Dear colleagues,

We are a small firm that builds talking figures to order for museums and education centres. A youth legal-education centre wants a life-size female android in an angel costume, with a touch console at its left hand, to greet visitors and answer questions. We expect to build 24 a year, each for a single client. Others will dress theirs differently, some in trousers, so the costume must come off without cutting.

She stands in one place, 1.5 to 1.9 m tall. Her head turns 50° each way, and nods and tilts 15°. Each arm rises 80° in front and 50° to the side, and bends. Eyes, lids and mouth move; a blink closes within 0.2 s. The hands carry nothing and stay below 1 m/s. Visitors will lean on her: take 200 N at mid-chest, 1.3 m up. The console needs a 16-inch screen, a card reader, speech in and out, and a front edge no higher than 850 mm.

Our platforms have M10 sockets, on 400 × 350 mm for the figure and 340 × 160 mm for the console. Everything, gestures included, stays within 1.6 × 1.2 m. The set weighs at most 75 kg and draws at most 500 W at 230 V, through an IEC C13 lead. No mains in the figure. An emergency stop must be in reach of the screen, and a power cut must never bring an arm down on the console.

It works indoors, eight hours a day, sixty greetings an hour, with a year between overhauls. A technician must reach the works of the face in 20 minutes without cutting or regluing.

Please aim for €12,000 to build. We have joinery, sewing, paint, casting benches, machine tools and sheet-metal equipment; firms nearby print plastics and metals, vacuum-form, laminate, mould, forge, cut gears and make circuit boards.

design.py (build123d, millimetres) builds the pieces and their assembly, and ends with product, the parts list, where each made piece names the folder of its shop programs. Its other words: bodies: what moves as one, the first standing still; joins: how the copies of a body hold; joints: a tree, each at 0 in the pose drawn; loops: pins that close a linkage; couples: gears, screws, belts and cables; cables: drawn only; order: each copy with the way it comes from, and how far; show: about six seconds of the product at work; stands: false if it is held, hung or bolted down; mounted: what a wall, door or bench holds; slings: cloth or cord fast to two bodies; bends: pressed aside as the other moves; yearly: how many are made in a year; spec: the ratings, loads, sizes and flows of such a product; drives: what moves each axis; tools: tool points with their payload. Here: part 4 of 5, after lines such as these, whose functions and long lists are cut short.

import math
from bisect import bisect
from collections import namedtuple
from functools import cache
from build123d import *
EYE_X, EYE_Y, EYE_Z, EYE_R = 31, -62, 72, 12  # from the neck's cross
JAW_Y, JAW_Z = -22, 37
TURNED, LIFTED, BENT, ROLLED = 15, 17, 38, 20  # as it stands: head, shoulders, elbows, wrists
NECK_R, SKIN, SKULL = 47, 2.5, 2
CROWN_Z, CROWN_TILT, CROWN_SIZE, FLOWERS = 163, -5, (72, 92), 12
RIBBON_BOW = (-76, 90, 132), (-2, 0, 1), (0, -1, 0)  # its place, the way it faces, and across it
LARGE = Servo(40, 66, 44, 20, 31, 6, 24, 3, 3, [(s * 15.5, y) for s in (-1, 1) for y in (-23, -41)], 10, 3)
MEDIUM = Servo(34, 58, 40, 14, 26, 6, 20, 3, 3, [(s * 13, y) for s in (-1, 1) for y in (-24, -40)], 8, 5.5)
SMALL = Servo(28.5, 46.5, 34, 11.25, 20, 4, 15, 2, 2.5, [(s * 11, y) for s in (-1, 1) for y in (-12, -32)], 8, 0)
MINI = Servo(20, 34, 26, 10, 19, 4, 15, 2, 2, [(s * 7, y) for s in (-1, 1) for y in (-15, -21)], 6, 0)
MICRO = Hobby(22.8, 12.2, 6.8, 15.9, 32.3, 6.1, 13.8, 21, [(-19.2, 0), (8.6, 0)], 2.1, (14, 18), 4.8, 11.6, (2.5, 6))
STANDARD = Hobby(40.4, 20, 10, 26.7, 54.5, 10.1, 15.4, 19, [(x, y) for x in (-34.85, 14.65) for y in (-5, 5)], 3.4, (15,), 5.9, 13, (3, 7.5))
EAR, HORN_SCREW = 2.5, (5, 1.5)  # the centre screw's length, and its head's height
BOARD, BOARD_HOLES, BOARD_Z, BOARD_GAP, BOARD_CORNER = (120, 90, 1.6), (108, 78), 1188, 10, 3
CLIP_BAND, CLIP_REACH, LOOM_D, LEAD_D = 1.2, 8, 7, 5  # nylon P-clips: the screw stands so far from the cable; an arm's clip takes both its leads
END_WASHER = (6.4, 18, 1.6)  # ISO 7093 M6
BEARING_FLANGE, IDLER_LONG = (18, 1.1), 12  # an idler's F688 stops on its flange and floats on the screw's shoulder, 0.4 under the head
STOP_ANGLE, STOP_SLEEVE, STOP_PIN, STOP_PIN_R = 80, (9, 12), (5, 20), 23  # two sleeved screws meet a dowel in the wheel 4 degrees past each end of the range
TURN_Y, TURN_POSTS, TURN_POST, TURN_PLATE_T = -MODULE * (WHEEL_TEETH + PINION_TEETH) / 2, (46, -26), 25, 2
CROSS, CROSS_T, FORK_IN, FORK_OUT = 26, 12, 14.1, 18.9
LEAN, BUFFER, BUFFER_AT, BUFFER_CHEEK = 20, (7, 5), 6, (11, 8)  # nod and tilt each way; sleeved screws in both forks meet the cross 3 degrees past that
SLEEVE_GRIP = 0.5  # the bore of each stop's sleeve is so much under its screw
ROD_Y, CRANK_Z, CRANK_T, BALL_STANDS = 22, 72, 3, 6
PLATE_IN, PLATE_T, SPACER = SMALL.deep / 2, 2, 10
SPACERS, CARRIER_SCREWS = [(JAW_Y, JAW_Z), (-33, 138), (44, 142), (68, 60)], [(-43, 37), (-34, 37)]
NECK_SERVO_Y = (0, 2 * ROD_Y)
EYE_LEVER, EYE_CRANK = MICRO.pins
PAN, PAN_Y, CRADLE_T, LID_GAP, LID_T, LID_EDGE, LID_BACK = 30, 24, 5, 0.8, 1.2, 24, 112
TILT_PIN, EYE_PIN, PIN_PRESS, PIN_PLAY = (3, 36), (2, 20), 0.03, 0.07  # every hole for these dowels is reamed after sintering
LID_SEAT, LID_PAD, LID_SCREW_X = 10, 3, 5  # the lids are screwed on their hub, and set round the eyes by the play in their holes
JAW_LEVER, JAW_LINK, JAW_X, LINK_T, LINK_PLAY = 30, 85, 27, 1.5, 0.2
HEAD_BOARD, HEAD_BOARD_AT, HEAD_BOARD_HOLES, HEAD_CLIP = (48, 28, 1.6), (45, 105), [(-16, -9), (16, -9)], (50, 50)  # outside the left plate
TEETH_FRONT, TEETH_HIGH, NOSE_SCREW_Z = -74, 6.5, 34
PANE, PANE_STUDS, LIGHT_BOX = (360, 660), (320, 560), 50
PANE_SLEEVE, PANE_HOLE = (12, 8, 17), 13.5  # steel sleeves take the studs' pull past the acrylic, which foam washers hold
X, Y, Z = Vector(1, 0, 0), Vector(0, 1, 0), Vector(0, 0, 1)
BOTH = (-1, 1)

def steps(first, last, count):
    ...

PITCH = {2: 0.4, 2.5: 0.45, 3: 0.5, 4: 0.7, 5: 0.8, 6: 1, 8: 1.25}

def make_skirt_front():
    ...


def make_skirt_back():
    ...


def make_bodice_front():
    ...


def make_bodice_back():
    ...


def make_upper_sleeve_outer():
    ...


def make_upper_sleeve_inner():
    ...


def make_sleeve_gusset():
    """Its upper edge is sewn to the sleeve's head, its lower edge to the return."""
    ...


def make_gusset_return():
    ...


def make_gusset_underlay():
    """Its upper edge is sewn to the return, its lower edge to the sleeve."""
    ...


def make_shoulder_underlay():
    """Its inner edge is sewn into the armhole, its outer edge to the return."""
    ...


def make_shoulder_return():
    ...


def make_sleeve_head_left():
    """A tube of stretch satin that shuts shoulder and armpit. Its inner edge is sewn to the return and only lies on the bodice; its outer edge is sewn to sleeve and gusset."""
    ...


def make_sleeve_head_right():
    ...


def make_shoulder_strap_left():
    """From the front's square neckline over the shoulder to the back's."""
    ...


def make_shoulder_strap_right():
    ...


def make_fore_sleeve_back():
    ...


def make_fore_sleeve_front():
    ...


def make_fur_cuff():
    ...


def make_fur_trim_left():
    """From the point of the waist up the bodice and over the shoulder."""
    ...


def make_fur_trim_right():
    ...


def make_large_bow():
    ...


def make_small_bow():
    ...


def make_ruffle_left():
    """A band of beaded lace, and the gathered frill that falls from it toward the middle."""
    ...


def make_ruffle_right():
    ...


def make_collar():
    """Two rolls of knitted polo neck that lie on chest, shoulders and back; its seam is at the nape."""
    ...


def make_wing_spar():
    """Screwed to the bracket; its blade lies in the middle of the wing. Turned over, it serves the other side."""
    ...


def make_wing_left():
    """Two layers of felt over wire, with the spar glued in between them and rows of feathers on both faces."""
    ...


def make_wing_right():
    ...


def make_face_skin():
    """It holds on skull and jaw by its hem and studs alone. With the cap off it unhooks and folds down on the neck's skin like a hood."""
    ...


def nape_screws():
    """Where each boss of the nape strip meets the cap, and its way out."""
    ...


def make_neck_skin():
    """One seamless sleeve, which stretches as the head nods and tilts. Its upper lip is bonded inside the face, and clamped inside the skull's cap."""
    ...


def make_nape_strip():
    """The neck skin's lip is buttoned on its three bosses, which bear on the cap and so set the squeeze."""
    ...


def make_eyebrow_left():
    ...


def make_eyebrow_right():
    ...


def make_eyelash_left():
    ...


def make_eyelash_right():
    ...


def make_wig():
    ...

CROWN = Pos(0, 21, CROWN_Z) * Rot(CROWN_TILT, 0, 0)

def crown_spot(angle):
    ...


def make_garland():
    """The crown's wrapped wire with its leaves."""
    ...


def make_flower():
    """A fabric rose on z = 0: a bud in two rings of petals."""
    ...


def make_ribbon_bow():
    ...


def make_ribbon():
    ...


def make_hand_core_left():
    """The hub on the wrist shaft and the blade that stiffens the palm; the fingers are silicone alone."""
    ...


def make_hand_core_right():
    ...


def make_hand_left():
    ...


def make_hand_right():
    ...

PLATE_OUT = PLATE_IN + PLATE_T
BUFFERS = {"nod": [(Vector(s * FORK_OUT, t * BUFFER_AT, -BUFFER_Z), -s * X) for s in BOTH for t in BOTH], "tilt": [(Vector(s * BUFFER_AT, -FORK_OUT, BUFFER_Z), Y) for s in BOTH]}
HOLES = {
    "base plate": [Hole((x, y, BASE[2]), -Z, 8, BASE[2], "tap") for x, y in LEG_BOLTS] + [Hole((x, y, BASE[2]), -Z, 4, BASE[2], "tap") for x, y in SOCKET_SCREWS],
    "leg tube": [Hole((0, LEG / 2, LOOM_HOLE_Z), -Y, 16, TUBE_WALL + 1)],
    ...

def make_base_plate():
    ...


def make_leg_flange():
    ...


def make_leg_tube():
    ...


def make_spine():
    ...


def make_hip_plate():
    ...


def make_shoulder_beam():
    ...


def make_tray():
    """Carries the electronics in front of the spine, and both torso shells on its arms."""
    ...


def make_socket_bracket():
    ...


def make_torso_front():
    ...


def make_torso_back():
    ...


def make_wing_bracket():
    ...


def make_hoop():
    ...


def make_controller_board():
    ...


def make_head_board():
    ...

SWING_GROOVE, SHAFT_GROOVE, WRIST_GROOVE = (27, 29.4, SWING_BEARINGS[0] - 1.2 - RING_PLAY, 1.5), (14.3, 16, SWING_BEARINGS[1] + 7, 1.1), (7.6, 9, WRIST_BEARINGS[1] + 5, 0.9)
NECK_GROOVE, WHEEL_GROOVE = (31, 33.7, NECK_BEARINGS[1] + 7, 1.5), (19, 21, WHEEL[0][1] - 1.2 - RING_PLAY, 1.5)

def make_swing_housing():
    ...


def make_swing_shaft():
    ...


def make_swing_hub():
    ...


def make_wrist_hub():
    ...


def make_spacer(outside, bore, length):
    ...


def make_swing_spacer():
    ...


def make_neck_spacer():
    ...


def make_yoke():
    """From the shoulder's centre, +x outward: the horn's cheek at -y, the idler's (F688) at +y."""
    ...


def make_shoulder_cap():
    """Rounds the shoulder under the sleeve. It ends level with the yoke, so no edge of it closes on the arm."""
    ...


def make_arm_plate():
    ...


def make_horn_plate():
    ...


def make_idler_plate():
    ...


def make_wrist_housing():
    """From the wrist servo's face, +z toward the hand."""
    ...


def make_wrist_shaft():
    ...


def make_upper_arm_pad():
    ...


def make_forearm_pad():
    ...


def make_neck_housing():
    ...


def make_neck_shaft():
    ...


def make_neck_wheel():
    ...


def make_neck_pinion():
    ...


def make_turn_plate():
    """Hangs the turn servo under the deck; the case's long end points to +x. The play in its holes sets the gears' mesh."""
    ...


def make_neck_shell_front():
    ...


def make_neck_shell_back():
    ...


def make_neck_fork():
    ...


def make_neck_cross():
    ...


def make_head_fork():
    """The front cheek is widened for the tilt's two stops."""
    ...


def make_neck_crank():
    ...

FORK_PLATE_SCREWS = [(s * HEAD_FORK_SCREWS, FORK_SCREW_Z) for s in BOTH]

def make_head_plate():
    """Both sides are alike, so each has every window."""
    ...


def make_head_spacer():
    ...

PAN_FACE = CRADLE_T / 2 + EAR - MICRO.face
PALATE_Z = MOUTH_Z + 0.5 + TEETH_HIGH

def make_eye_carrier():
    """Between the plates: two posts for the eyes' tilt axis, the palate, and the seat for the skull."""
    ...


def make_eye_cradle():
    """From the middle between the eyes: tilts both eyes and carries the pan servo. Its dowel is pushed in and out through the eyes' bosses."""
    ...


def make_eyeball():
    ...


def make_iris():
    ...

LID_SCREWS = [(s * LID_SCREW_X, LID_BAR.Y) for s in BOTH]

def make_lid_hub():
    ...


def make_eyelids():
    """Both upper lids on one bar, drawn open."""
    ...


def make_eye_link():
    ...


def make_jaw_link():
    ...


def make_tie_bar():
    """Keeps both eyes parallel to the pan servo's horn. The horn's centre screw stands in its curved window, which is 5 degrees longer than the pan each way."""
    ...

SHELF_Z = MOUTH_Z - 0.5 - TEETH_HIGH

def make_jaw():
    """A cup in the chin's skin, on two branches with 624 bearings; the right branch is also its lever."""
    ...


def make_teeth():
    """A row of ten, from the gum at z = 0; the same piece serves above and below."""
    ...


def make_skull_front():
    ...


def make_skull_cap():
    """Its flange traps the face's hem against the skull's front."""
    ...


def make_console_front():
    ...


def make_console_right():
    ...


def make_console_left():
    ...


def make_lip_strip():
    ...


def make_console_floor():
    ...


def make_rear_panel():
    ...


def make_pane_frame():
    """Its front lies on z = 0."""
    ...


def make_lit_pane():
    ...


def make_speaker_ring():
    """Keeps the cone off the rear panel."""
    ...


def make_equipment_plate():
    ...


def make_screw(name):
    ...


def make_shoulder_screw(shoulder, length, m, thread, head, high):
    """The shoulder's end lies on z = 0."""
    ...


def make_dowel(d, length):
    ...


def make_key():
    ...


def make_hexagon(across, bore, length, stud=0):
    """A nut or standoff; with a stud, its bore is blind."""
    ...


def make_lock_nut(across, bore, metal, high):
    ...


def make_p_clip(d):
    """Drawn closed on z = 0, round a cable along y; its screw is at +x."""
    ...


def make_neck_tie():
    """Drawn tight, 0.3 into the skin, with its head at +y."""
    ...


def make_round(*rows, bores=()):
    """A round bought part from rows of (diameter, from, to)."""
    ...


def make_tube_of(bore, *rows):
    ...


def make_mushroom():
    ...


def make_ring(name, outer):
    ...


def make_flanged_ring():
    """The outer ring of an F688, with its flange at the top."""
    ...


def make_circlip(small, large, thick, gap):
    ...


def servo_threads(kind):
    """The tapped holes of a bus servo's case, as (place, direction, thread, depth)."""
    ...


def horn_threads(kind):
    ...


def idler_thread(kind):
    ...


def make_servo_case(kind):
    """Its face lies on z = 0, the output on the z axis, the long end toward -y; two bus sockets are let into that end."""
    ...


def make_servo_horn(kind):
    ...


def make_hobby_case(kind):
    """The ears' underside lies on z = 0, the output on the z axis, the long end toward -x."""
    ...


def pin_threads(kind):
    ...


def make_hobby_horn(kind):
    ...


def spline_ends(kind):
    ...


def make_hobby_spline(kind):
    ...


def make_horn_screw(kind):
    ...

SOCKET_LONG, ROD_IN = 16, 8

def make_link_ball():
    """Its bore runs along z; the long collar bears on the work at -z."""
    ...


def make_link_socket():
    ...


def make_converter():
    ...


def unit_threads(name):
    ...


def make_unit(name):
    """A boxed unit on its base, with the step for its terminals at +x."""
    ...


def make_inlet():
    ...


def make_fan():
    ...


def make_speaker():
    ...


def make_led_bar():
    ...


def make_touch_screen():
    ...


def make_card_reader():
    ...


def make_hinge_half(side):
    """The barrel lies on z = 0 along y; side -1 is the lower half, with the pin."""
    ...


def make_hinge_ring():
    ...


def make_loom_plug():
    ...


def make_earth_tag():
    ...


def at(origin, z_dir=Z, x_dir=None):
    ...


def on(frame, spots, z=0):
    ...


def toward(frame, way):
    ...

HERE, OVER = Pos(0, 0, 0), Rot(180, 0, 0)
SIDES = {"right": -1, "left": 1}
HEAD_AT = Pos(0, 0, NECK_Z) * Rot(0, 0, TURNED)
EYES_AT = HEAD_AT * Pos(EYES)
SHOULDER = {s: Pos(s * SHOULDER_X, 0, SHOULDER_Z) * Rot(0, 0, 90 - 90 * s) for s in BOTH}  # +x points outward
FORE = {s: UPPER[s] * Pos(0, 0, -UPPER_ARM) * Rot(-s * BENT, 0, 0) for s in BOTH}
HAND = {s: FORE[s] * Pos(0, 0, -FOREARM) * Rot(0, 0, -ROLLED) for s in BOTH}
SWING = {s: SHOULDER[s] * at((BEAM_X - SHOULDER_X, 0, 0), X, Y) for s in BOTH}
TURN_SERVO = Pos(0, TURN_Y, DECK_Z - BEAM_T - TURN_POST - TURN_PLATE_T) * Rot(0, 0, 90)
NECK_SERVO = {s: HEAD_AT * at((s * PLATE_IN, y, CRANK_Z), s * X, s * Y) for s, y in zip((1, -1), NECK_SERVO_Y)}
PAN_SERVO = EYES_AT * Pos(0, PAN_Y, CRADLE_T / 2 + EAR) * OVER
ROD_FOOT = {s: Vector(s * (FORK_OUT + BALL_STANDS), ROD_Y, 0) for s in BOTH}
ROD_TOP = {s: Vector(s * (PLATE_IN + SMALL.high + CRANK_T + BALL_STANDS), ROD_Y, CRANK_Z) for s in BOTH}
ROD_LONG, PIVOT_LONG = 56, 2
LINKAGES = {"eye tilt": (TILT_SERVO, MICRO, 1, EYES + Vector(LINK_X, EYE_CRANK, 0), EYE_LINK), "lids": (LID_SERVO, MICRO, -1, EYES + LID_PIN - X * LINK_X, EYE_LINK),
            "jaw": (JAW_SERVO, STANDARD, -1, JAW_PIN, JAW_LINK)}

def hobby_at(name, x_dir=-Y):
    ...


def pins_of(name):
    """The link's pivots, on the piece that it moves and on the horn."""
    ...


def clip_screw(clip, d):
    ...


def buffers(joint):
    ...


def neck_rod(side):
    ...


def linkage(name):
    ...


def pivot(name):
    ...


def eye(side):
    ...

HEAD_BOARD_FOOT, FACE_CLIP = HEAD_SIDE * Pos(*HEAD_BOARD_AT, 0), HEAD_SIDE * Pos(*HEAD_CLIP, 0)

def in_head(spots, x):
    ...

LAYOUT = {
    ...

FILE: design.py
    "head": {
        "Head fork": [HEAD_AT], "Flanged bush: tilt": [HEAD_AT * at(Y * (s * FORK_IN), -s * Y) for s in BOTH], "Button screw M3x8: head fork": in_head(FORK_PLATE_SCREWS, PLATE_OUT), **buffers("tilt"),
        "Head plate: right": [HEAD_AT * Pos(-PLATE_OUT, 0, 0)], "Head plate: left": [HEAD_AT * Pos(PLATE_IN, 0, 0)], "Head spacer": [HEAD_AT * Pos(0, y, z) for y, z in SPACERS],
        "Button screw M4x10: head spacer": in_head(SPACERS[1:], PLATE_OUT), "Jaw sleeve": in_head(SPACERS[:1], PLATE_OUT), "Inner ring 624": in_head(SPACERS[:1], JAW_X), "Cap screw M4x20": in_head(SPACERS[:1], JAW_X + 5),
        "Small servo: neck": [NECK_SERVO[s] for s in BOTH], "Button screw M2.5x6: neck": in_head([(y + u, CRANK_Z + v) for y in NECK_SERVO_Y for u, v in SMALL.holes], PLATE_OUT),
        "Micro servo: eye tilt": [hobby_at("eye tilt")], "Micro servo: lids": [hobby_at("lids")], "Jaw servo": [hobby_at("jaw")],
        "Cap screw M2x5": on(hobby_at("eye tilt"), MICRO.holes, EAR) + on(hobby_at("lids"), MICRO.holes, EAR), "Button screw M3x10": on(hobby_at("jaw"), STANDARD.holes, EAR),
        "Lock nut M3: jaw servo": [spot * OVER for spot in on(hobby_at("jaw"), STANDARD.holes, -PLATE_T)],
        "Board standoff: head": on(HEAD_BOARD_FOOT, HEAD_BOARD_HOLES), "Nut M3": [spot * OVER for spot in on(HEAD_BOARD_FOOT, HEAD_BOARD_HOLES, -PLATE_T)],
        "Head board": [HEAD_BOARD_FOOT * Pos(0, 0, BOARD_GAP)], "Button screw M3x6: head board": on(HEAD_BOARD_FOOT, HEAD_BOARD_HOLES, BOARD_GAP + HEAD_BOARD[2]),
        "Small cable clip": [FACE_CLIP], "Button screw M4x6: face clip": [clip_screw(FACE_CLIP, LEAD_D)],
        "Eye carrier": [HEAD_AT], "Insert M3: carrier": in_head(CARRIER_SCREWS, PLATE_IN) + [HEAD_AT * at((0, TEETH_FRONT + 2, NOSE_SCREW_Z), -Y)], "Button screw M3x6: carrier": in_head(CARRIER_SCREWS, PLATE_OUT),
        "Tilt pin": [EYES_AT * at(X * (-TILT_PIN[1] / 2), X)], "Teeth: upper": [HEAD_AT * Pos(0, 0, PALATE_Z - TEETH_HIGH)],
        "Skull front": [HEAD_AT], "Button screw M3x8: skull": [HEAD_AT * at((0, y - 3, z), -Y) for y, z in ((SPACERS[1][0] - SPACER / 2, SPACERS[1][1]), (TEETH_FRONT + 2, NOSE_SCREW_Z))],
        "Skull cap": [HEAD_AT], "Button screw M3x8: skull cap": [HEAD_AT * at((0, y + SPACER / 2 + 3, z), Y) for y, z in SPACERS[2:]],
        "Nape strip": [HEAD_AT], **{f"{name}: nape": [HEAD_AT * at(spot + out * seat, out) for spot, out in nape_screws()] for name, seat in (("Insert M3", 0), ("Button screw M3x6", SKULL))},
        **{name: [HEAD_AT] for name in ("Face skin", "Eyebrow left", "Eyebrow right", "Eyelash left", "Eyelash right", "Wig", "Ribbon")}, "Garland": [HEAD_AT * CROWN],
        "Ribbon bow": [HEAD_AT * at(*RIBBON_BOW)],
        **{name: [HEAD_AT * crown_spot(a) for a in steps(0, 360, FLOWERS + 1)[k:-1:2]] for k, name in enumerate(("Pink flower", "White flower"))}},
    **neck_rod("right"), **neck_rod("left"),
    "jaw": {"Jaw": [HEAD_AT], "Outer ring 624": in_head(SPACERS[:1], JAW_X), "Teeth: lower": [HEAD_AT * Pos(0, 0, SHELF_Z)], **pivot("jaw")},
    "cradle": {"Eye cradle": [EYES_AT], "Micro servo: pan": [PAN_SERVO], "Tapping screw: pan": [spot * OVER for spot in on(PAN_SERVO, MICRO.holes)], **pivot("eye tilt")},
    "lids": {"Lid hub": [EYES_AT], "Eyelids": [EYES_AT], "Tapping screw: lids": on(EYES_AT, LID_SCREWS, LID_SEAT + LID_PAD), **pivot("lids")},
    **linkage("eye tilt"), **linkage("lids"), **linkage("jaw"), **eye("right"), **eye("left"),
    "pan horn": {"Micro spline: pan": [PAN_SERVO], "Micro horn: pan": [PAN_SERVO * Rot(0, 0, -90)], "Micro horn screw: pan": [PAN_SERVO * Pos(0, 0, MICRO.face)],
                 "Pivot screw: pan": [EYES_AT * Pos(0, PAN_Y + EYE_LEVER, PAN_FACE) * OVER]},
    "tie bar": {"Tie bar": [EYES_AT * Pos(0, EYE_LEVER, PAN_FACE - LINK_PLAY - LINK_T)]},
}
Copy = namedtuple("Copy", "name key body spot")
PLACES, COPIES = {}, []
for body, pieces in LAYOUT.items():
    for key, spots in pieces.items():
        for spot in spots:
            piece = key.split(":")[0]
            PLACES.setdefault(piece, []).append(spot)
            COPIES.append(Copy(f"{piece}-{len(PLACES[piece])}", key, body, spot))


def pick(*keys, side=0):
    """The copies of these uses; with a side, the first half of each (right) or the second (left)."""
    uses = [[c for c in COPIES if key in (c.key, c.key.split(":")[0])] for key in keys]
    return [c for use in uses for c in (use, use[len(use) // 2:], use[:len(use) // 2])[side]]


def names(*keys, side=0):
    return [c.name for c in pick(*keys, side=side)]


def copies(name, part):
    return [spot * part for spot in PLACES[name]]


if __name__ == "__main__":
    assembly = Compound(children=[
        *copies("Base plate", make_base_plate()),  # Base plate
        *copies("Leg flange", make_leg_flange()),  # Leg flange
        *copies("Leg tube", make_leg_tube()),  # Leg tube
        *copies("Grommet", make_tube_of(10, (20, 0, 2), (16, -2, 0), (20, -4, -2))),  # Grommet
        *copies("Cap screw M8x14", make_screw("ISO4762 M8x14")),  # Cap screw M8x14
        *copies("Hip plate", make_hip_plate()),  # Hip plate
        *copies("Spine", make_spine()),  # Spine
        *copies("Shoulder beam", make_shoulder_beam()),  # Shoulder beam
        *copies("Tray", make_tray()),  # Tray
        *copies("Socket bracket", make_socket_bracket()),  # Socket bracket
        *copies("Cap screw M4x10", make_screw("ISO4762 M4x10")),  # Cap screw M4x10
        *copies("Loom socket", make_round((24, -2.5, 0), (20, -8.5, 13), bores=[(17, 1, 13)])),  # Loom socket
        *copies("Socket nut", make_hexagon(23, 20, 2)),  # Socket nut
        *copies("Loom plug", make_loom_plug()),  # Loom plug
        *copies("Board standoff", make_hexagon(5.5, 3, BOARD_GAP, 6)),  # Board standoff
        *copies("Controller board", make_controller_board()),  # Controller board
        *copies("Head board", make_head_board()),  # Head board
        *copies("Nut M3", make_hexagon(5.5, 3, 2.4)),  # Nut M3
        *copies("Button screw M3x6", make_screw("ISO7380 M3x6")),  # Button screw M3x6
        *copies("Converter 12 V", make_converter()),  # Converter 12 V
        *copies("Converter 6 V", make_converter()),  # Converter 6 V
        *copies("Button screw M4x8", make_screw("ISO7380 M4x8")),  # Button screw M4x8
        *copies("Cable clip", make_p_clip(LOOM_D)),  # Cable clip
        *copies("Button screw M4x6", make_screw("ISO7380 M4x6")),  # Button screw M4x6
        *copies("Large servo", make_servo_case(LARGE)),  # Large servo
        *copies("Countersunk screw M3x10", make_screw("ISO10642 M3x10")),  # Countersunk screw M3x10
        *copies("Swing housing", make_swing_housing()),  # Swing housing
        *copies("Cap screw M5x10", make_screw("ISO4762 M5x10")),  # Cap screw M5x10
        *copies("Outer ring 6902", make_ring("6902", True)),  # Outer ring 6902
        *copies("Swing spacer", make_swing_spacer()),  # Swing spacer
        *copies("Bore circlip 28", make_circlip(25, SWING_GROOVE[1], 1.2, 6)),  # Bore circlip 28
        *copies("Small cable clip", make_p_clip(LEAD_D)),  # Small cable clip
        *copies("Large cable clip", make_p_clip(2 * LEAD_D)),  # Large cable clip
        *copies("Neck housing", make_neck_housing()),  # Neck housing
        *copies("Neck spacer", make_neck_spacer()),  # Neck spacer
        *copies("Cap screw M5x25", make_screw("ISO4762 M5x25")),  # Cap screw M5x25
        *copies("Stop sleeve", make_tube_of(5 - SLEEVE_GRIP, (STOP_SLEEVE[0], 0, STOP_SLEEVE[1]))),  # Stop sleeve
        *copies("Outer ring 6804", make_ring("6804", True)),  # Outer ring 6804
        *copies("Bore circlip 32", make_circlip(29, NECK_GROOVE[1], 1.2, 6)),  # Bore circlip 32
        *copies("Small servo", make_servo_case(SMALL)),  # Small servo
        *copies("Turn plate", make_turn_plate()),  # Turn plate
        *copies("Button screw M2.5x6", make_screw("ISO7380 M2.5x6")),  # Button screw M2.5x6
        *copies("Turn standoff", make_hexagon(7, 4, TURN_POST)),  # Turn standoff
        *copies("Button screw M4x10", make_screw("ISO7380 M4x10")),  # Button screw M4x10
        *copies("Neck skin", make_neck_skin()),  # Neck skin
        *copies("Neck shell front", make_neck_shell_front()),  # Neck shell front
        *copies("Neck shell back", make_neck_shell_back()),  # Neck shell back
        *copies("Neck tie", make_neck_tie()),  # Neck tie
        *copies("Torso front", make_torso_front()),  # Torso front
        *copies("Cap screw M4x12", make_screw("ISO4762 M4x12")),  # Cap screw M4x12
        *copies("Torso back", make_torso_back()),  # Torso back
        *copies("Insert M4", make_tube_of(4, (5, -8, 0))),  # Insert M4
        *copies("Wing bracket", make_wing_bracket()),  # Wing bracket
        *copies("Button screw M4x12", make_screw("ISO7380 M4x12")),  # Button screw M4x12
        *copies("Wing left", make_wing_left()),  # Wing left
        *copies("Wing right", make_wing_right()),  # Wing right
        *copies("Wing spar", make_wing_spar()),  # Wing spar
        *copies("Skirt front", make_skirt_front()),  # Skirt front
        *copies("Skirt back", make_skirt_back()),  # Skirt back
        *copies("Hoop", make_hoop()),  # Hoop
        *copies("Bodice front", make_bodice_front()),  # Bodice front
        *copies("Bodice back", make_bodice_back()),  # Bodice back
        *copies("Ruffle left", make_ruffle_left()),  # Ruffle left
        *copies("Ruffle right", make_ruffle_right()),  # Ruffle right
        *copies("Fur trim left", make_fur_trim_left()),  # Fur trim left
        *copies("Fur trim right", make_fur_trim_right()),  # Fur trim right
        *copies("Large bow", make_large_bow()),  # Large bow
        *copies("Small bow", make_small_bow()),  # Small bow
        *copies("Collar", make_collar()),  # Collar
        *copies("Shoulder strap left", make_shoulder_strap_left()),  # Shoulder strap left
        *copies("Shoulder strap right", make_shoulder_strap_right()),  # Shoulder strap right
        *copies("Sleeve head left", make_sleeve_head_left()),  # Sleeve head left
        *copies("Sleeve head right", make_sleeve_head_right()),  # Sleeve head right
        *copies("Shoulder return", make_shoulder_return()),  # Shoulder return
        *copies("Shoulder underlay", make_shoulder_underlay()),  # Shoulder underlay
        *copies("Console floor", make_console_floor()),  # Console floor
        *copies("Console front", make_console_front()),  # Console front
        *copies("Console left", make_console_left()),  # Console left
        *copies("Console right", make_console_right()),  # Console right
        *copies("Rear panel", make_rear_panel()),  # Rear panel
        *copies("Hinge pin", make_hinge_half(-1)),  # Hinge pin
        *copies("Hinge ring", make_hinge_ring()),  # Hinge ring
        *copies("Hinge socket", make_hinge_half(1)),  # Hinge socket
        *copies("Lip strip", make_lip_strip()),  # Lip strip
        *copies("Clinch nut", make_tube_of(4, (7.9, 0, 2), (5.4, -0.9, 0))),  # Clinch nut
        *copies("Long stud", make_round((7.5, 0, 1), (6, 1, 30))),  # Long stud
        *copies("Pane frame", make_pane_frame()),  # Pane frame
        *copies("Lit pane", make_lit_pane()),  # Lit pane
        *copies("Pane sleeve", make_spacer(*PANE_SLEEVE)),  # Pane sleeve
        *copies("Foam washer", make_spacer(20, PANE_SLEEVE[0] - 0.5, 3)),  # Foam washer
        *copies("Button screw M6x12", make_screw("ISO7380 M6x12")),  # Button screw M6x12
        *copies("Light box standoff", make_hexagon(10, 6, LIGHT_BOX)),  # Light box standoff
        *copies("Equipment plate", make_equipment_plate()),  # Equipment plate
        *copies("LED bar", make_led_bar()),  # LED bar
        *copies("Motor supply", make_unit("motor supply")),  # Motor supply
        *copies("Logic supply", make_unit("logic supply")),  # Logic supply
        *copies("Computer", make_unit("computer")),  # Computer
        *copies("Amplifier", make_unit("amplifier")),  # Amplifier
        *copies("Safety relay", make_unit("safety relay")),  # Safety relay
        *copies("Relay", make_unit("relay: first")),  # Relay
        *copies("Button screw M3x4", make_screw("ISO7380 M3x4")),  # Button screw M3x4
        *copies("Nut M4", make_hexagon(7, 4, 3.2)),  # Nut M4
        *copies("Short stud", make_round((5.5, 0, 1), (4, 1, 10))),  # Short stud
        *copies("Touch screen", make_touch_screen()),  # Touch screen
        *copies("Card reader", make_card_reader()),  # Card reader
        *copies("Microphone", make_round((9.7, 0, 4.5))),  # Microphone
        *copies("Push button", make_round((22, 0, 2), (15, 2, 2.3), (19, -14, 0), (16, -30, -14))),  # Push button
        *copies("Push button nut", make_hexagon(22, 19, 3)),  # Push button nut
        *copies("Earth tag", make_earth_tag()),  # Earth tag
        *copies("Toothed washer", make_tube_of(4.3, (8, 0, 0.5))),  # Toothed washer
        *copies("Mains inlet", make_inlet()),  # Mains inlet
        *copies("Lock nut M3", make_lock_nut(5.5, 3, 2.4, 4)),  # Lock nut M3
        *copies("Fan", make_fan()),  # Fan
        *copies("Lock nut M4", make_lock_nut(7, 4, 3.2, 5)),  # Lock nut M4
        *copies("Speaker ring", make_speaker_ring()),  # Speaker ring
        *copies("Speaker", make_speaker()),  # Speaker
        *copies("Cap screw M3x14", make_screw("ISO4762 M3x14")),  # Cap screw M3x14
        *copies("Stop button", make_mushroom()),  # Stop button
        *copies("Stop collar", make_spacer(60, 22.4, 1)),  # Stop collar
        *copies("Stop button nut", make_tube_of(22, (29, 0, 6))),  # Stop button nut
        *copies("Large horn", make_servo_horn(LARGE)),  # Large horn
        *copies("Swing hub", make_swing_hub()),  # Swing hub
        *copies("Swing shaft", make_swing_shaft()),  # Swing shaft
        *copies("Cap screw M3x10", make_screw("ISO4762 M3x10")),  # Cap screw M3x10
        *copies("Inner ring 6902", make_ring("6902", False)),  # Inner ring 6902
        *copies("Shaft circlip 15", make_circlip(SHAFT_GROOVE[0], 18.6, 1, 3)),  # Shaft circlip 15
        *copies("Yoke", make_yoke()),  # Yoke
        *copies("End washer", make_tube_of(END_WASHER[0], (END_WASHER[1], 0, END_WASHER[2]))),  # End washer
        *copies("Button screw M6x16", make_screw("ISO7380 M6x16")),  # Button screw M6x16
        *copies("Outer ring F688", make_flanged_ring()),  # Outer ring F688
        *copies("Inner ring F688", make_ring("688", False)),  # Inner ring F688
        *copies("Set screw M5x6", make_screw("ISO4026 M5x6")),  # Set screw M5x6
        *copies("Shoulder cap", make_shoulder_cap()),  # Shoulder cap
        *copies("Idler screw", make_shoulder_screw(8, IDLER_LONG, 6, 11, 13, 5.5)),  # Idler screw
        *copies("Arm plate", make_arm_plate()),  # Arm plate
        *copies("Button screw M3x8", make_screw("ISO7380 M3x8")),  # Button screw M3x8
        *copies("Elbow servo", make_servo_case(MEDIUM)),  # Elbow servo
        *copies("Upper arm pad", make_upper_arm_pad()),  # Upper arm pad
        *copies("Upper sleeve outer", make_upper_sleeve_outer()),  # Upper sleeve outer
        *copies("Upper sleeve inner", make_upper_sleeve_inner()),  # Upper sleeve inner
        *copies("Sleeve gusset", make_sleeve_gusset()),  # Sleeve gusset
        *copies("Gusset return", make_gusset_return()),  # Gusset return
        *copies("Gusset underlay", make_gusset_underlay()),  # Gusset underlay
        *copies("Elbow horn", make_servo_horn(MEDIUM)),  # Elbow horn
        *copies("Horn plate", make_horn_plate()),  # Horn plate
        *copies("Idler plate", make_idler_plate()),  # Idler plate
        *copies("Wrist housing", make_wrist_housing()),  # Wrist housing
        *copies("Wrist servo", make_servo_case(MINI)),  # Wrist servo
        *copies("Cap screw M2x8", make_screw("ISO4762 M2x8")),  # Cap screw M2x8
        *copies("Forearm pad", make_forearm_pad()),  # Forearm pad
        *copies("Fore sleeve back", make_fore_sleeve_back()),  # Fore sleeve back
        *copies("Fore sleeve front", make_fore_sleeve_front()),  # Fore sleeve front
        *copies("Fur cuff", make_fur_cuff()),  # Fur cuff
        *copies("Wrist horn", make_servo_horn(MINI)),  # Wrist horn
        *copies("Wrist hub", make_wrist_hub()),  # Wrist hub
        *copies("Shaft circlip 8", make_circlip(WRIST_GROOVE[0], 10.4, 0.8, 2)),  # Shaft circlip 8
        *copies("Wrist shaft", make_wrist_shaft()),  # Wrist shaft
        *copies("Cap screw M2x6", make_screw("ISO4762 M2x6")),  # Cap screw M2x6
        *copies("Hand core right", make_hand_core_right()),  # Hand core right
        *copies("Hand right", make_hand_right()),  # Hand right
        *copies("Hand core left", make_hand_core_left()),  # Hand core left
        *copies("Hand left", make_hand_left()),  # Hand left
        *copies("Small horn", make_servo_horn(SMALL)),  # Small horn
        *copies("Neck pinion", make_neck_pinion()),  # Neck pinion
        *copies("Cap screw M2x10", make_screw("ISO4762 M2x10")),  # Cap screw M2x10
        *copies("Neck shaft", make_neck_shaft()),  # Neck shaft
        *copies("Inner ring 6804", make_ring("6804", False)),  # Inner ring 6804
        *copies("Neck wheel", make_neck_wheel()),  # Neck wheel
        *copies("Parallel key", make_key()),  # Parallel key
        *copies("Stop pin", make_dowel(*STOP_PIN)),  # Stop pin
        *copies("Shaft circlip 20", make_circlip(WHEEL_GROOVE[0], 23.2, 1.2, 3.6)),  # Shaft circlip 20
        *copies("Neck fork", make_neck_fork()),  # Neck fork
        *copies("Buffer", make_tube_of(4 - SLEEVE_GRIP, (BUFFER[0], 0, BUFFER[1]))),  # Buffer
        *copies("Cap screw M3x16", make_screw("ISO4762 M3x16")),  # Cap screw M3x16
        *copies("Flanged bush", make_tube_of(5.05, (11, 0, 1), (7, -4, 0))),  # Flanged bush
        *copies("Link ball", make_link_ball()),  # Link ball
        *copies("Neck cross", make_neck_cross()),  # Neck cross
        *copies("Cross pin", make_shoulder_screw(5, 6, 4, 8, 9, 4)),  # Cross pin
        *copies("Head fork", make_head_fork()),  # Head fork
        *copies("Head plate", make_head_plate()),  # Head plate
        *copies("Head spacer", make_head_spacer()),  # Head spacer
        *copies("Jaw sleeve", make_tube_of(4.2, (6, 0, JAW_X - PLATE_OUT))),  # Jaw sleeve
        *copies("Inner ring 624", make_ring("624", False)),  # Inner ring 624
        *copies("Cap screw M4x20", make_screw("ISO4762 M4x20")),  # Cap screw M4x20
        *copies("Micro servo", make_hobby_case(MICRO)),  # Micro servo
        *copies("Jaw servo", make_hobby_case(STANDARD)),  # Jaw servo
        *copies("Cap screw M2x5", make_screw("ISO4762 M2x5")),  # Cap screw M2x5
        *copies("Button screw M3x10", make_screw("ISO7380 M3x10")),  # Button screw M3x10
        *copies("Eye carrier", make_eye_carrier()),  # Eye carrier
        *copies("Insert M3", make_tube_of(3, (4, -4, 0))),  # Insert M3
        *copies("Tilt pin", make_dowel(*TILT_PIN)),  # Tilt pin
        *copies("Teeth", make_teeth()),  # Teeth
        *copies("Skull front", make_skull_front()),  # Skull front
        *copies("Skull cap", make_skull_cap()),  # Skull cap
        *copies("Nape strip", make_nape_strip()),  # Nape strip
        *copies("Face skin", make_face_skin()),  # Face skin
        *copies("Eyebrow left", make_eyebrow_left()),  # Eyebrow left
        *copies("Eyebrow right", make_eyebrow_right()),  # Eyebrow right
        *copies("Eyelash left", make_eyelash_left()),  # Eyelash left
        *copies("Eyelash right", make_eyelash_right()),  # Eyelash right
        *copies("Wig", make_wig()),  # Wig
        *copies("Ribbon", make_ribbon()),  # Ribbon
        *copies("Ribbon bow", make_ribbon_bow()),  # Ribbon bow
        *copies("Garland", make_garland()),  # Garland
        *copies("Pink flower", make_flower()),  # Pink flower
        *copies("White flower", make_flower()),  # White flower
        *copies("Neck crank", make_neck_crank()),  # Neck crank
        *copies("Link socket", make_link_socket()),  # Link socket
        *copies("Neck rod", make_screw(f"ROD M3x{ROD_LONG}")),  # Neck rod
        *copies("Jaw", make_jaw()),  # Jaw
        *copies("Outer ring 624", make_ring("624", True)),  # Outer ring 624
        *copies("Insert M2", make_tube_of(2, (3, -3, 0))),  # Insert M2
        *copies("Pivot screw", make_shoulder_screw(3, PIVOT_LONG, 2, 2.5, 5, 1.5)),  # Pivot screw
        *copies("Eye cradle", make_eye_cradle()),  # Eye cradle
        *copies("Tapping screw", make_screw("TAPPING 2.2x8")),  # Tapping screw
        *copies("Eyelids", make_eyelids()),  # Eyelids
        *copies("Lid hub", make_lid_hub()),  # Lid hub
        *copies("Micro spline", make_hobby_spline(MICRO)),  # Micro spline
        *copies("Micro horn", make_hobby_horn(MICRO)),  # Micro horn
        *copies("Micro horn screw", make_horn_screw(MICRO)),  # Micro horn screw
        *copies("Eye link", make_eye_link()),  # Eye link
        *copies("Jaw spline", make_hobby_spline(STANDARD)),  # Jaw spline
        *copies("Jaw horn", make_hobby_horn(STANDARD)),  # Jaw horn
        *copies("Jaw horn screw", make_horn_screw(STANDARD)),  # Jaw horn screw
        *copies("Jaw link", make_jaw_link()),  # Jaw link
        *copies("Eyeball", make_eyeball()),  # Eyeball
        *copies("Iris", make_iris()),  # Iris
        *copies("Eye pin", make_dowel(*EYE_PIN)),  # Eye pin
        *copies("Tie bar", make_tie_bar()),  # Tie bar
    ])


# ================================================================ the product
def xyz(v):
    return [round(c, 4) for c in Vector(v)]


def made(name, material, finish, **more):
    return {name: {"folder": name.lower().replace(" ", "_"), "material": material, "finish": finish, **more}}


def bought(name, sold_as, material, finish, grams, threads=(), **more):
    return {name: {"bought": sold_as, "material": material, "finish": finish, "grams": grams, **({"threads": list(threads)} if threads else {}), **more}}


def thread(male, d, start, end, pitch=None):
    return {"male": male, "d": d, "pitch": pitch or PITCH[d], "from": [0, 0, start], "to": [0, 0, end]}


def tapped(holes):
    return [{"male": False, "d": d, "pitch": PITCH[d], "from": xyz(p), "to": xyz(Vector(p) + way * depth)} for p, way, d, depth in holes]


def bus_servo(size, kind, sold_as, grams):
    return {**bought(f"{size} servo", sold_as, "aluminium", "black plastic", grams - 6, tapped(servo_threads(kind) + idler_thread(kind))),
            **bought(f"{size} horn", sold_as, "aluminium", "aluminium", 6, tapped(horn_threads(kind)))}


def hobby_servo(size, kind, sold_as, grams, spline):
    m, length = kind.screw[0], HORN_SCREW[0]
    return {**bought(f"{size} servo", sold_as, "ABS", "black plastic", grams - spline), **bought(f"{size} spline", sold_as, "brass", "brass", spline, [thread(False, m, *spline_ends(kind)[::-1])]),
            **bought(f"{size} horn screw", f"flanged servo arm screw M{m} x {length}, with thread lock", "steel", "blackened steel", 0.4, [thread(True, m, 0, -length)]),
            **bought(f"{size} horn", f"splined aluminium servo arm, {kind.reach} mm, tapped M2", "aluminium", "aluminium", 1, tapped(pin_threads(kind)))}


STEEL, SHEET_STEEL, ALUMINIUM, SHEET_ALUMINIUM, SHAFT_STEEL = "mild steel S235", "steel DC01", "aluminium 6061-T6", "aluminium 5052-H32", "stainless steel 303"
SATIN, FUR_WHITE, FLESH, HAIR_BROWN = "#eeebe4 fabric", "#ddd6c8 fabric", "#edcdb4 rubber", "#3a2218 fabric"
MADE = [
    (STEEL, "black paint", "Base plate", "Leg flange", "Leg tube", "Hip plate", "Spine", "Shoulder beam", "Tray"), (STEEL, "white paint", "Console floor"),
    (SHEET_STEEL, "white paint", "Console front", "Console left", "Console right", "Rear panel", "Lip strip"), (SHEET_ALUMINIUM, "aluminium", "Socket bracket", "Equipment plate", "Wing spar"),
    (ALUMINIUM, "aluminium", "Wing bracket", "Swing housing", "Swing spacer", "Yoke", "Arm plate", "Horn plate", "Idler plate", "Wrist housing", "Neck housing", "Neck spacer", "Neck shaft",
     "Turn plate", "Neck fork", "Neck cross", "Head fork", "Neck crank", "Head plate", "Head spacer"),
    (SHAFT_STEEL, "stainless steel", "Swing shaft", "Wrist hub", "Neck pinion"), ("steel C45", "blackened steel", "Swing hub", "Wrist shaft"), ("brass C360", "brass", "Neck wheel"),
    ("brass C260", "brass", "Eye link", "Jaw link", "Tie bar"),  # they run on stainless pivots
    ("PA12", "#e9e2d4 plastic", "Torso front", "Torso back", "Shoulder cap", "Neck shell front", "Neck shell back", "Skull front", "Skull cap", "Nape strip",
     "Eye carrier", "Eye cradle", "Lid hub", "Jaw", "Hand core left", "Hand core right"),
    ("PA12", "white paint", "Eyeball", "Teeth"), ("PA12", "#2e1c12 paint", "Iris"), ("PA12", "#edcdb4 paint", "Eyelids"),
    ("silicone", FLESH, "Face skin", "Neck skin", "Hand left", "Hand right"),  # skin grades: face and neck Shore 00-30, hands Shore 20 A
    ("foam", "#d8d8d0 rubber", "Upper arm pad", "Forearm pad"),
    ("fabric", SATIN, "Skirt front", "Skirt back", "Bodice front", "Bodice back", "Upper sleeve outer", "Upper sleeve inner", "Fore sleeve front", "Fore sleeve back", "Shoulder strap left", "Shoulder strap right"),
    ("fabric", SATIN, "Sleeve head left", "Sleeve head right", "Sleeve gusset", "Shoulder return", "Shoulder underlay", "Gusset return", "Gusset underlay"),
    ("acrylic", "white plastic", "Pane frame", "Speaker ring"), ("acrylic", "#1e8cf0 plastic", "Lit pane"), ("FR4", "green plastic", "Controller board", "Head board")]
# Every screw that goes into metal in the figure is set with medium thread lock
SCREWS = {"Cap": "ISO4762", "Button": "ISO7380", "Countersunk": "ISO10642", "Set": "ISO4026"}
CATALOGUE = {**{name: f"{SCREWS[name.split()[0]]} {name.split()[-1]}" for name in PLACES if name.split()[0] in SCREWS},
             **{f"{ring} ring {size}": f"BEARING {size}" for ring in ("Inner", "Outer") for size in ("6902", "6804", "624")},
             "Tapping screw": "TAPPING 2.2x8", "Neck rod": f"ROD M3x{ROD_LONG}", "Lock nut M3": "ISO10511 M3", "Lock nut M4": "ISO10511 M4", "Nut M3": "ISO4032 M3", "Nut M4": "ISO4032 M4",
             "Insert M2": "INSERT M2x3", "Insert M3": "INSERT M3x4", "Insert M4": "INSERT M4x8", "Clinch nut": "CLINCH M4",
             "Tilt pin": "ISO2338 {}x{}".format(*TILT_PIN), "Eye pin": "ISO2338 {}x{}".format(*EYE_PIN), "Stop pin": "ISO2338 {}x{}".format(*STOP_PIN)}
GX20, BALL_LINK = "round panel socket GX20 with nut, 7 pins of 7 A", "ball link M3, nylon socket with brass ball"
PUSH_BUTTON, STOP_BUTTON = "stainless push button with nut, 19 mm hole, 2 NO and 2 NC, 5 A", "latching emergency stop button with nut, 22 mm hole, 2 NC, 6 A"
BOUGHT = [
    bus_servo("Large", LARGE, "bus servo 24 V 1.8 A peak, spur gears 300:1, 5 N m rated, 12 N m peak, 12-bit absolute encoder, RS-485", 340),
    bus_servo("Elbow", MEDIUM, "bus servo 12 V 2.2 A peak, spur gears 270:1, 2 N m rated, 5 N m peak, 12-bit absolute encoder, RS-485", 165),
    bus_servo("Small", SMALL, "bus servo 12 V 1.4 A peak, spur gears 350:1, 0.8 N m rated, 2.4 N m peak, 12-bit absolute encoder, RS-485", 82),
    bus_servo("Wrist", MINI, "bus servo 12 V 0.6 A peak, spur gears 290:1, 0.2 N m rated, 0.7 N m peak, 12-bit absolute encoder, RS-485", 30),
    hobby_servo("Micro", MICRO, "micro servo 6 V 0.8 A, metal gears 250:1, 0.18 N m stall, potentiometer", 13, 0.65), hobby_servo("Jaw", STANDARD, "standard servo 6 V 2 A, metal gears 250:1, 1 N m stall, potentiometer", 55, 1),
    bought("Idler screw", "shoulder screw 8 x 12, M6, ISO 7379, 12.9, with thread lock", "steel", "blackened steel", 11.9, [thread(True, 6, -2.6, -11)]),
    *(bought(f"{ring} ring F688", "flanged ball bearing F688ZZ, 8 x 16 x 5, flange 18 x 1.1", "bearing steel", "steel", grams) for ring, grams in (("Inner", 1.3), ("Outer", 3))),
    bought("End washer", "large or penny washer ISO7093 M6, 18 x 1.6, zinc steel", "steel", "zinc steel", 2.8),
    bought("Cross pin", "shoulder screw 5 x 6, M4, 12.9, with thread lock", "steel", "blackened steel", 3.4, [thread(True, 4, -2, -8)]),
    bought("Pivot screw", "precision shoulder screw 3 x 2, M2, stainless, with thread lock", "stainless steel", "stainless steel", 0.4, [thread(True, 2, 0, -2.5)]),
    bought("Flanged bush", "flanged plain bush 5 x 7 x 5, flange 11, plastic", "acetal", "grey plastic", 0.2),
    bought("Bore circlip 28", "bore circlip DIN 472 28 x 1.2, groove 29.4 x 1.3", "spring steel", "blackened steel", 1.8, flexible=True),
    bought("Bore circlip 32", "bore circlip DIN 472 32 x 1.2, groove 33.7 x 1.3", "spring steel", "blackened steel", 2.2, flexible=True),
    *(bought(f"Shaft circlip {d}", f"shaft circlip DIN 471 {d} x {size}", "spring steel", "blackened steel", grams, flexible=True)
      for d, size, grams in ((8, "0.8, groove 7.6 x 0.9", 0.2), (15, "1, groove 14.3 x 1.1", 0.7), (20, "1.2, groove 19 x 1.3", 1.3))),
    bought("Parallel key", "parallel key DIN6885 A 4 x 4 x 16, steel C45", "steel C45", "steel", 1.9),
    bought("Link ball", BALL_LINK, "brass", "brass", 1.8), bought("Link socket", BALL_LINK, "PA6", "black plastic", 0.6, tapped([((SOCKET_LONG, 0, 0), -X, 3, ROD_IN + 1)])),

    *(bought(name, f"nylon P-clip {d} mm, 10 wide, M4, black", "PA66", "black plastic", 0.1 * d) for name, d in (("Cable clip", LOOM_D), ("Small cable clip", LEAD_D), ("Large cable clip", 2 * LEAD_D))),
    bought("Neck tie", "cable tie 4.8 x 370, nylon, 220 N", "PA66", "white plastic", 2.3, flexible=True),
    bought("Stop sleeve", "rubber sleeve 4.5 x 9 x 12", "rubber", "black rubber", 0.6), bought("Buffer", "polyurethane sleeve 3.5 x 7 x 5, Shore 90 A", "rubber", "black rubber", 0.15),
    bought("Jaw sleeve", "round spacer 6 x 4.2 x 8, aluminium", "aluminium", "aluminium", 0.3),
    bought("Board standoff", "brass board standoff M3 x 10, male-female", "brass", "brass", 2.2, [thread(True, 3, -0.75, -6), thread(False, 3, 10, 4)]),
    *(bought(name, f"hexagon standoff M{m} x {length}, female-female, {across} across flats, brass", "brass", "brass", grams, [thread(False, m, 0, 2.5 * m), thread(False, m, length, length - 2.5 * m)])
      for name, m, length, across, grams in (("Turn standoff", 4, TURN_POST, 7, 7.5), ("Light box standoff", 6, LIGHT_BOX, 10, 29))),
    *(bought(name, f"weld stud M{m} x {length}, ISO 13918 PT, steel 4.8, copper plated", "steel", "copper", grams, [thread(True, m, 1.5, length)])
      for name, m, length, grams in (("Long stud", 6, 30, 5.6), ("Short stud", 4, 10, 1))),
    bought("Pane sleeve", "round spacer 12 x 8 x 17, zinc steel", "steel", "zinc steel", 8.4), bought("Foam washer", "EPDM foam washer 11.5 x 20 x 3", "foam", "black rubber", 0.1),
    *(bought(f"Hinge {part}", "weld-on bullet hinge 10 x 50, 18 kg a pair", *kind)
      for part, *kind in (("pin", STEEL, "white paint", 18.5), ("ring", "brass", "brass", 0.43), ("socket", STEEL, "white paint", 10.6))),
    bought("Stop collar", "yellow backing disc 60 mm for a 22 mm emergency stop", "PVC", "#f2c500 plastic", 3.4),
    bought("Grommet", "rubber grommet for a 16 mm hole, 16 x 10, 2 mm panel", "rubber", "black rubber", 1.4, flexible=True),
    bought("Loom socket", GX20, "zinc alloy", "nickel", 19, [thread(True, 20, 0, 13, 1)]), bought("Socket nut", GX20, "brass", "nickel", 2.4, [thread(False, 20, 0, 2, 1)]),
    bought("Loom plug", "round cable plug GX20, keyed, 7 contacts of 7 A", "zinc alloy", "nickel", 41, [thread(False, 20, 4, 12, 1)]),
    bought("Converter 12 V", "potted DC-DC converter 24 V to 12 V 10 A, with short-circuit protection", "aluminium", "aluminium", 90),
    bought("Converter 6 V", "potted DC-DC converter 24 V to 6 V 5 A, with short-circuit protection", "aluminium", "aluminium", 80),
    *(bought(name.split(":")[0].capitalize(), sold_as, "steel", "zinc steel", grams, tapped(unit_threads(name))) for name, sold_as, grams in (
        ("motor supply", "enclosed power supply 24 V 350 W, 14.6 A, 215 x 115 x 30", 760), ("logic supply", "enclosed power supply 12 V 100 W, 8.5 A, 129 x 97 x 30", 340),
        ("computer", "fanless mini computer 12 V 25 W with RS-485 and digital inputs", 1200), ("amplifier", "boxed audio amplifier 12 V 2 x 10 W", 150),
        ("safety relay", "two-channel safety relay 12 V 2 W, monitored reset, feedback loop, 2 safety contacts of 5 A and 1 signal contact", 220),
        ("relay: first", "DC power relay, coil 12 V, contact 24 V 30 A that makes 300 A, with mirror contact and suppressor diode", 140))),
    bought("Touch screen", "open-frame touch monitor 16 inch, 12 V 15 W", "glass", "#0c1030 plastic", 2300), bought("Card reader", "panel card reader, USB 5 V 0.5 W", "ABS", "#2a6fd6 plastic", 35),
    bought("Microphone", "electret microphone, 9.7 mm, 2 V, with leads", "aluminium", "black plastic", 0.6),
    bought("Push button", PUSH_BUTTON, "stainless steel", "stainless steel", 18, [thread(True, 19, 0, -14, 1)]), bought("Push button nut", PUSH_BUTTON, "brass", "nickel", 3, [thread(False, 19, 0, 3, 1)]),
    bought("Stop button", STOP_BUTTON, "PA6", "#c0281e plastic", 55, [thread(True, 22, 0, -14, 1.5)]), bought("Stop button nut", STOP_BUTTON, "PA6", "black plastic", 3, [thread(False, 22, 0, 6, 1.5)]),
    bought("Mains inlet", "mains inlet IEC 60320 C14, 230 V 10 A, with two-pole switch and 6.3 A time-lag fuse", "PA6", "black plastic", 30), bought("Toothed washer", "toothed lock washer DIN 6798 A4.3", "spring steel", "zinc steel", 0.1),
    bought("Earth tag", "ring terminal M4, 1.5 mm2, tinned copper", "copper", "tin", 0.8),
    bought("Fan", "case fan 80 mm, 12 V 2 W", "PBT", "black plastic", 74), bought("Speaker", "loudspeaker 3 inch, 8 ohm, 10 W", "steel", "black plastic", 178),
    bought("LED bar", "rigid LED bar 580 mm, 12 V 3 W, white, self-adhesive", "aluminium", "white plastic", 48),
    # the costumier's goods
    bought("Wig", "long wig of synthetic hair with side fringe", "fabric", HAIR_BROWN, 280), bought("Garland", "wired leaf garland for a flower crown", "fabric", "#4d6b3c fabric", 15),
    bought("Pink flower", "fabric rose 30 mm", "fabric", "#e58fa2 fabric", 1), bought("White flower", "fabric rose 30 mm", "fabric", "#f2eee6 fabric", 1), bought("Ribbon", "satin ribbon 16 mm", "fabric", "#e9d3d0 fabric", 2),
    bought("Ribbon bow", "satin bow 48 mm", "fabric", "#e0a0a4 fabric", 1), bought("Fur cuff", "faux fur cuff band", "fabric", FUR_WHITE, 25), bought("Collar", "knitted polo collar", "fabric", "#e9e2d4 fabric", 25),
    bought("Hoop", "cotton-covered hoop boning 12 mm, 2 m", "fabric", SATIN, 110), bought("Large bow", "satin bow 105 mm", "fabric", SATIN, 6), bought("Small bow", "satin bow 80 mm", "fabric", SATIN, 4),
    *(bought(f"{name} {side}", sold_as, material, finish, grams) for side in SIDES for name, sold_as, material, finish, grams in (
        ("Fur trim", "faux fur trim, 750 mm", "fabric", FUR_WHITE, 70), ("Ruffle", "organza ruffle on beaded lace, 1 m", "fabric", SATIN, 60),
        ("Wing", "costume feather wing on wired felt, 500 mm", "felt", "#efece6 fabric", 300), ("Eyebrow", "lace eyebrow", "fabric", HAIR_BROWN, 0.1), ("Eyelash", "strip eyelash", "fabric", "#15110f fabric", 0.1)))]
PIECES = {name: {"bought": size} for name, size in CATALOGUE.items()}
for entry in BOUGHT + [made(name, material, finish) for material, finish, *kinds in MADE for name in kinds]:
    PIECES.update(entry)
for name, holes in HOLES.items():
    if planned := tapped(h[:4] for h in holes if h.kind in ("tap", "blind")):
        PIECES[name.capitalize()]["threads"] = planned


def join(how, first, second):
    """Each copy of the first use with the nearest copy of the second."""
    return [[a.name, min(pick(second), key=lambda b: (b.body != a.body, (a.spot.position - b.spot.position).length)).name, how] for a in pick(first)]


JOINS = {
    "weld": [("Leg flange: foot", "Leg tube"), ("Leg flange: top", "Leg tube"), ("Spine", "Hip plate"), ("Shoulder beam", "Spine"), ("Tray", "Spine"), ("Console front", "Console floor"),
             ("Lip strip", "Console front"), *((f"Console {side}", other) for side in SIDES for other in ("Console front", "Console floor")),
             ("Hinge pin", "Console right"), ("Hinge socket", "Rear panel"),
             ("Long stud", "Console front"), ("Short stud: desk", "Console front"), ("Short stud: earth", "Console right"), ("Short stud: panel", "Rear panel")],
    "press": [("Outer ring F688: lift", "Yoke"), ("Outer ring F688: elbow", "Idler plate"), *((f"Outer ring F688: {end}", "Wrist housing") for end in ("near", "far")),
              ("Flanged bush: nod", "Neck fork"), ("Flanged bush: tilt", "Head fork"), ("Eye pin", "Eyeball"), ("Tilt pin", "Eye carrier"), ("Stop pin", "Neck wheel"), ("Clinch nut", "Console left"),
              # the inserts are melted in
              ("Insert M4", "Torso back"), ("Insert M3: carrier", "Eye carrier"), ("Insert M3: nape", "Nape strip"),
              ("Insert M2: jaw", "Jaw"), ("Insert M2: eye tilt", "Eye cradle"), ("Insert M2: lids", "Eyelids"), ("Insert M2: eye", "Eyeball"),
              ("Micro horn", "Micro spline"), ("Jaw horn", "Jaw spline"),  # splined
              ("Stop sleeve", "Cap screw M5x25"), *((f"Buffer: {joint}", f"Button screw M4x10: {joint}") for joint in BUFFERS),  # stretched over the thread
              # pressed by a sleeve on the inner ring while the shaft's collar lies on the anvil
              *((f"Inner ring {size}: near", shaft) for size, shaft in (("F688", "Wrist shaft"), ("6902", "Swing shaft")))],
    "snap": [("Grommet: leg", "Leg tube"), ("Grommet: light", "Equipment plate"), ("Face skin", "Skull front")],
    "clamp": [("Neck tie", "Neck skin")],
    "overmould": [(f"Hand {side}", f"Hand core {side}") for side in SIDES],
    "glue": [("Outer ring 624", "Jaw"), ("Lit pane", "Pane frame"), ("Iris", "Eyeball"), ("Teeth: upper", "Eye carrier"), ("Teeth: lower", "Jaw"), ("Pink flower", "Garland"), ("White flower", "Garland"),
             ("Forearm pad: outer", "Horn plate"), ("Forearm pad: inner", "Idler plate"), ("LED bar", "Equipment plate"), ("Microphone", "Console front"),
             *((f"Wing {side}", f"Wing spar: {side}") for side in SIDES),
             # RTV silicone adhesive
             ("Neck skin", "Face skin"), *((f"{name} {side}", "Face skin") for name in ("Eyebrow", "Eyelash") for side in SIDES),
             # on hook-and-loop tape, so that they come off for service
             ("Wig", "Skull cap"), ("Bodice front", "Torso front"), ("Bodice back", "Torso back"),
             ("Upper arm pad: outer", "Upper sleeve outer"), ("Upper arm pad: inner", "Upper sleeve inner"), ("Forearm pad", "Fore sleeve back"),
             *((name, "Bodice front") for name in ("Fur trim left", "Fur trim right", "Large bow", "Small bow")), ("Fur cuff", "Fore sleeve back"),  # tacked on with thread
             ("Garland", "Wig"), ("Ribbon", "Wig"), ("Ribbon bow", "Wig")],  # pinned into the hair
    # The gown's side seams and each sleeve's inner seam are zips
    "sew": [("Skirt front", "Skirt back"), ("Skirt front", "Bodice front"), ("Skirt back", "Bodice back"), ("Bodice front", "Bodice back"), ("Hoop", "Skirt back"),
            *((f"Ruffle {side}", "Skirt front") for side in SIDES), ("Upper sleeve outer", "Upper sleeve inner"), ("Sleeve gusset", "Upper sleeve outer"), ("Fore sleeve front", "Fore sleeve back"),
            *((f"Upper sleeve {upper}", f"Fore sleeve {fore}") for upper in ("outer", "inner") for fore in ("front", "back")),
            *((f"Shoulder strap {side}", other) for side in SIDES for other in ("Bodice front", "Bodice back")),
            # from the armhole through both pleats to the sleeve
            ("Shoulder underlay", "Bodice front"), ("Shoulder underlay", "Bodice back"), ("Shoulder return", "Shoulder underlay"),
            *((f"Sleeve head {side}", other) for side in SIDES for other in ("Shoulder return", "Upper sleeve outer", "Sleeve gusset")),
            ("Sleeve gusset", "Gusset return"), ("Gusset return", "Gusset underlay"), ("Gusset underlay", "Upper sleeve inner")],
    "rests": [("Collar", "Torso front"), ("Collar", "Torso back")]}
SIDED_JOINS = [[pad, names("Arm plate", side=s)[use == "outer"], "glue"] for s in BOTH for use in ("inner", "outer") for pad in names(f"Upper arm pad: {use}", side=s)] \
    + [[*names("Shoulder underlay", side=s), f"Shoulder strap {side}-1", "sew"] for side, s in SIDES.items()]


def hinge(name, parent, child, frame, axis, limits=None, point=(0, 0, 0)):
    return {"name": name, "type": "hinge", "on": parent, "moves": child, "at": xyz((frame * Pos(point)).position), "axis": xyz(toward(frame, axis)), **({"range": list(limits)} if limits else {})}


def pin_loop(first, second, frame):
    return {"between": [first, second], "at": xyz(frame.position), "axis": xyz(toward(frame, Z))}


# Ranges count from the pose as drawn. They are the controller's limits; the neck's three axes have buffered stops just beyond them.
# A sleeve brushes the bodice at the lowest lift, and the throat's soft skin folds under the chin in a nod.
ARM_IN, ELBOW_STRAIGHT = 7 - LIFTED, 10 - BENT
JOINTS = [
    hinge("neck turn", "stand", "neck", HEAD_AT, Z, (-60 - TURNED, 60 - TURNED)), hinge("nod", "neck", "cross", HEAD_AT, X, (-LEAN, LEAN)), hinge("tilt", "cross", "head", HEAD_AT, Y, (-LEAN, LEAN)),
    hinge("jaw", "head", "jaw", HEAD_AT, X, (0, 10), (0, JAW_Y, JAW_Z)), hinge("eye tilt", "head", "cradle", EYES_AT, X, (-20, 20)), hinge("lids", "head", "lids", EYES_AT, X, (0, 45)),
    hinge("eye pan", "cradle", "pan horn", PAN_SERVO, -Z, (-PAN, PAN)), hinge("pinion", "stand", "pinion", TURN_SERVO, Z), hinge("tie bar", "pan horn", "tie bar", pick("Pivot screw: pan")[0].spot, Z),
    *(joint for name in LINKAGES for joint in (hinge(f"{name} horn", "head", f"{name} horn", hobby_at(name), Z), hinge(f"{name} link", f"{name} horn", f"{name} link", pins_of(name)[1], Z))),
    *(joint for side, s in SIDES.items() for joint in (
        hinge(f"{side} swing", "stand", f"{side} shoulder", SHOULDER[s], -s * X, (-15, 90)), hinge(f"{side} lift", f"{side} shoulder", f"{side} upper arm", SHOULDER[s], -Y, (5 - LIFTED, 60 - LIFTED)),
        hinge(f"{side} elbow", f"{side} upper arm", f"{side} forearm", FORE[s], -s * X, (5 - BENT, 100 - BENT)), hinge(f"{side} wrist", f"{side} forearm", f"{side} hand", HAND[s], Z, (ROLLED - 60, ROLLED + 60)),
        hinge(f"{side} eye", "cradle", f"{side} eye", EYES_AT, Z, point=(s * EYE_X, 0, 0)), hinge(f"{side} crank", "head", f"{side} crank", NECK_SERVO[s], Z),
        {**hinge(f"{side} rod", f"{side} crank", f"{side} rod", HEAD_AT, (ROD_FOOT[s] - ROD_TOP[s]).normalized(), (-30, 30), ROD_TOP[s]), "type": "ball"}))]
for joint in JOINTS:
    if first := {"left swing": {"left lift": ARM_IN}, "left elbow": {"left lift": ARM_IN}, "left lift": {"left elbow": ELBOW_STRAIGHT}}.get(joint["name"]):
        joint["after"] = first
LOOPS = [*({"between": [f"{side} rod", "neck"], "at": xyz((HEAD_AT * Pos(ROD_FOOT[s])).position), "type": "ball"} for side, s in SIDES.items()),
         *(pin_loop(f"{name} link", body, pins_of(name)[0]) for name, body in zip(LINKAGES, ("cradle", "lids", "jaw"))),
         *(pin_loop("tie bar", f"{side} eye", pick("Pivot screw: eye", side=s)[0].spot) for side, s in SIDES.items())]


def drive(joint, size, use, rated, peak, speed, side=0, **more):
    output = "spline" if size in ("Micro", "Jaw") else "horn"
    return {"joint": joint, "by": names(f"{size} servo{use}", f"{size} {output}{use}", side=side), "rated": rated, "peak": peak, "speed": speed, "brake": False, **more}


# The ratings are those of the servos drawn, after their gears and links
# Nod and tilt share two servos, so each is rated for one.
DRIVES = [drive("neck turn", "Small", ": turn", 1.5, 4.5, 60), drive("nod", "Small", ": neck", 0.8, 2.4, 45, 1, **{"with": "tilt"}), drive("tilt", "Small", ": neck", 0.8, 2.4, 45, -1, **{"with": "nod"}),
          drive("jaw", "Jaw", "", 0.4, 1.8, 150), drive("eye pan", "Micro", ": pan", 0.05, 0.17, 200), drive("eye tilt", "Micro", ": eye tilt", 0.05, 0.17, 200), drive("lids", "Micro", ": lids", 0.05, 0.17, 400),
          *(drive(f"{side} {joint}", *rating, s) for side, s in SIDES.items() for joint, *rating in (
              ("swing", "Large", ": swing", 5, 12, 40), ("lift", "Large", ": lift", 5, 12, 40), ("elbow", "Elbow", "", 2, 5, 60), ("wrist", "Wrist", "", 0.2, 0.7, 90)))]


def put(*keys, side=0, way=None, frame=HERE, travel=40, path=None):
    """Steps that bring these copies in: along a way in a frame, or each along its own axis."""
    chosen, batches = pick(*keys, side=side), {}
    for c in chosen:
        batches.setdefault(tuple(xyz(toward(frame, way) if way else toward(c.spot, Z))), []).append(c.name)
    if path:
        return [{"put": [c.name for c in chosen], "path": [xyz(toward(frame, move)) for move in path]}]
    return [{"put": batch, "from": list(direction), "travel": travel} for direction, batch in batches.items()]


def each(*keys, **how):
    return [step for key in keys for step in put(key, **how)]


def group(name, parts, way=Z, frame=HERE, travel=60, path=None):
    move = {"path": [xyz(toward(frame, v)) for v in path]} if path else {"from": xyz(toward(frame, way)), "travel": travel}
    return [{"group": name, "steps": parts}, {"put": ["@" + name], **move}]


def rings(size, use, **how):
    return put(f"Inner ring {size}{use}", f"Outer ring {size}{use}", **how)


def shoulder_order(side):
    s = SIDES[side]
    inward = {"side": s, "way": -Z, "frame": SWING[s], "travel": 60}
    shaft = put("Swing shaft", side=s) + rings("6902", ": near", side=s, travel=60)
    housing = put("Swing housing", side=s) + rings("6902", ": far", **inward) + put("Swing spacer", **inward)
    housing += group(f"{side} swing shaft", shaft, -Z, SWING[s], 70) + put("Bore circlip 28", **inward) + put("Shaft circlip 15", side=s)
    return [*put("Large servo: swing", "Large horn: swing", side=s, path=[X * (-20 * s), Y * -120]), *each("Countersunk screw M3x10: swing servo", "Swing hub", "Cap screw M3x10: swing horn", side=s),
            *group(f"{side} swing housing", housing, Z, SWING[s], 70), *each("Cap screw M5x10", "Large cable clip: beam", "Button screw M4x8: arm clip", side=s)]
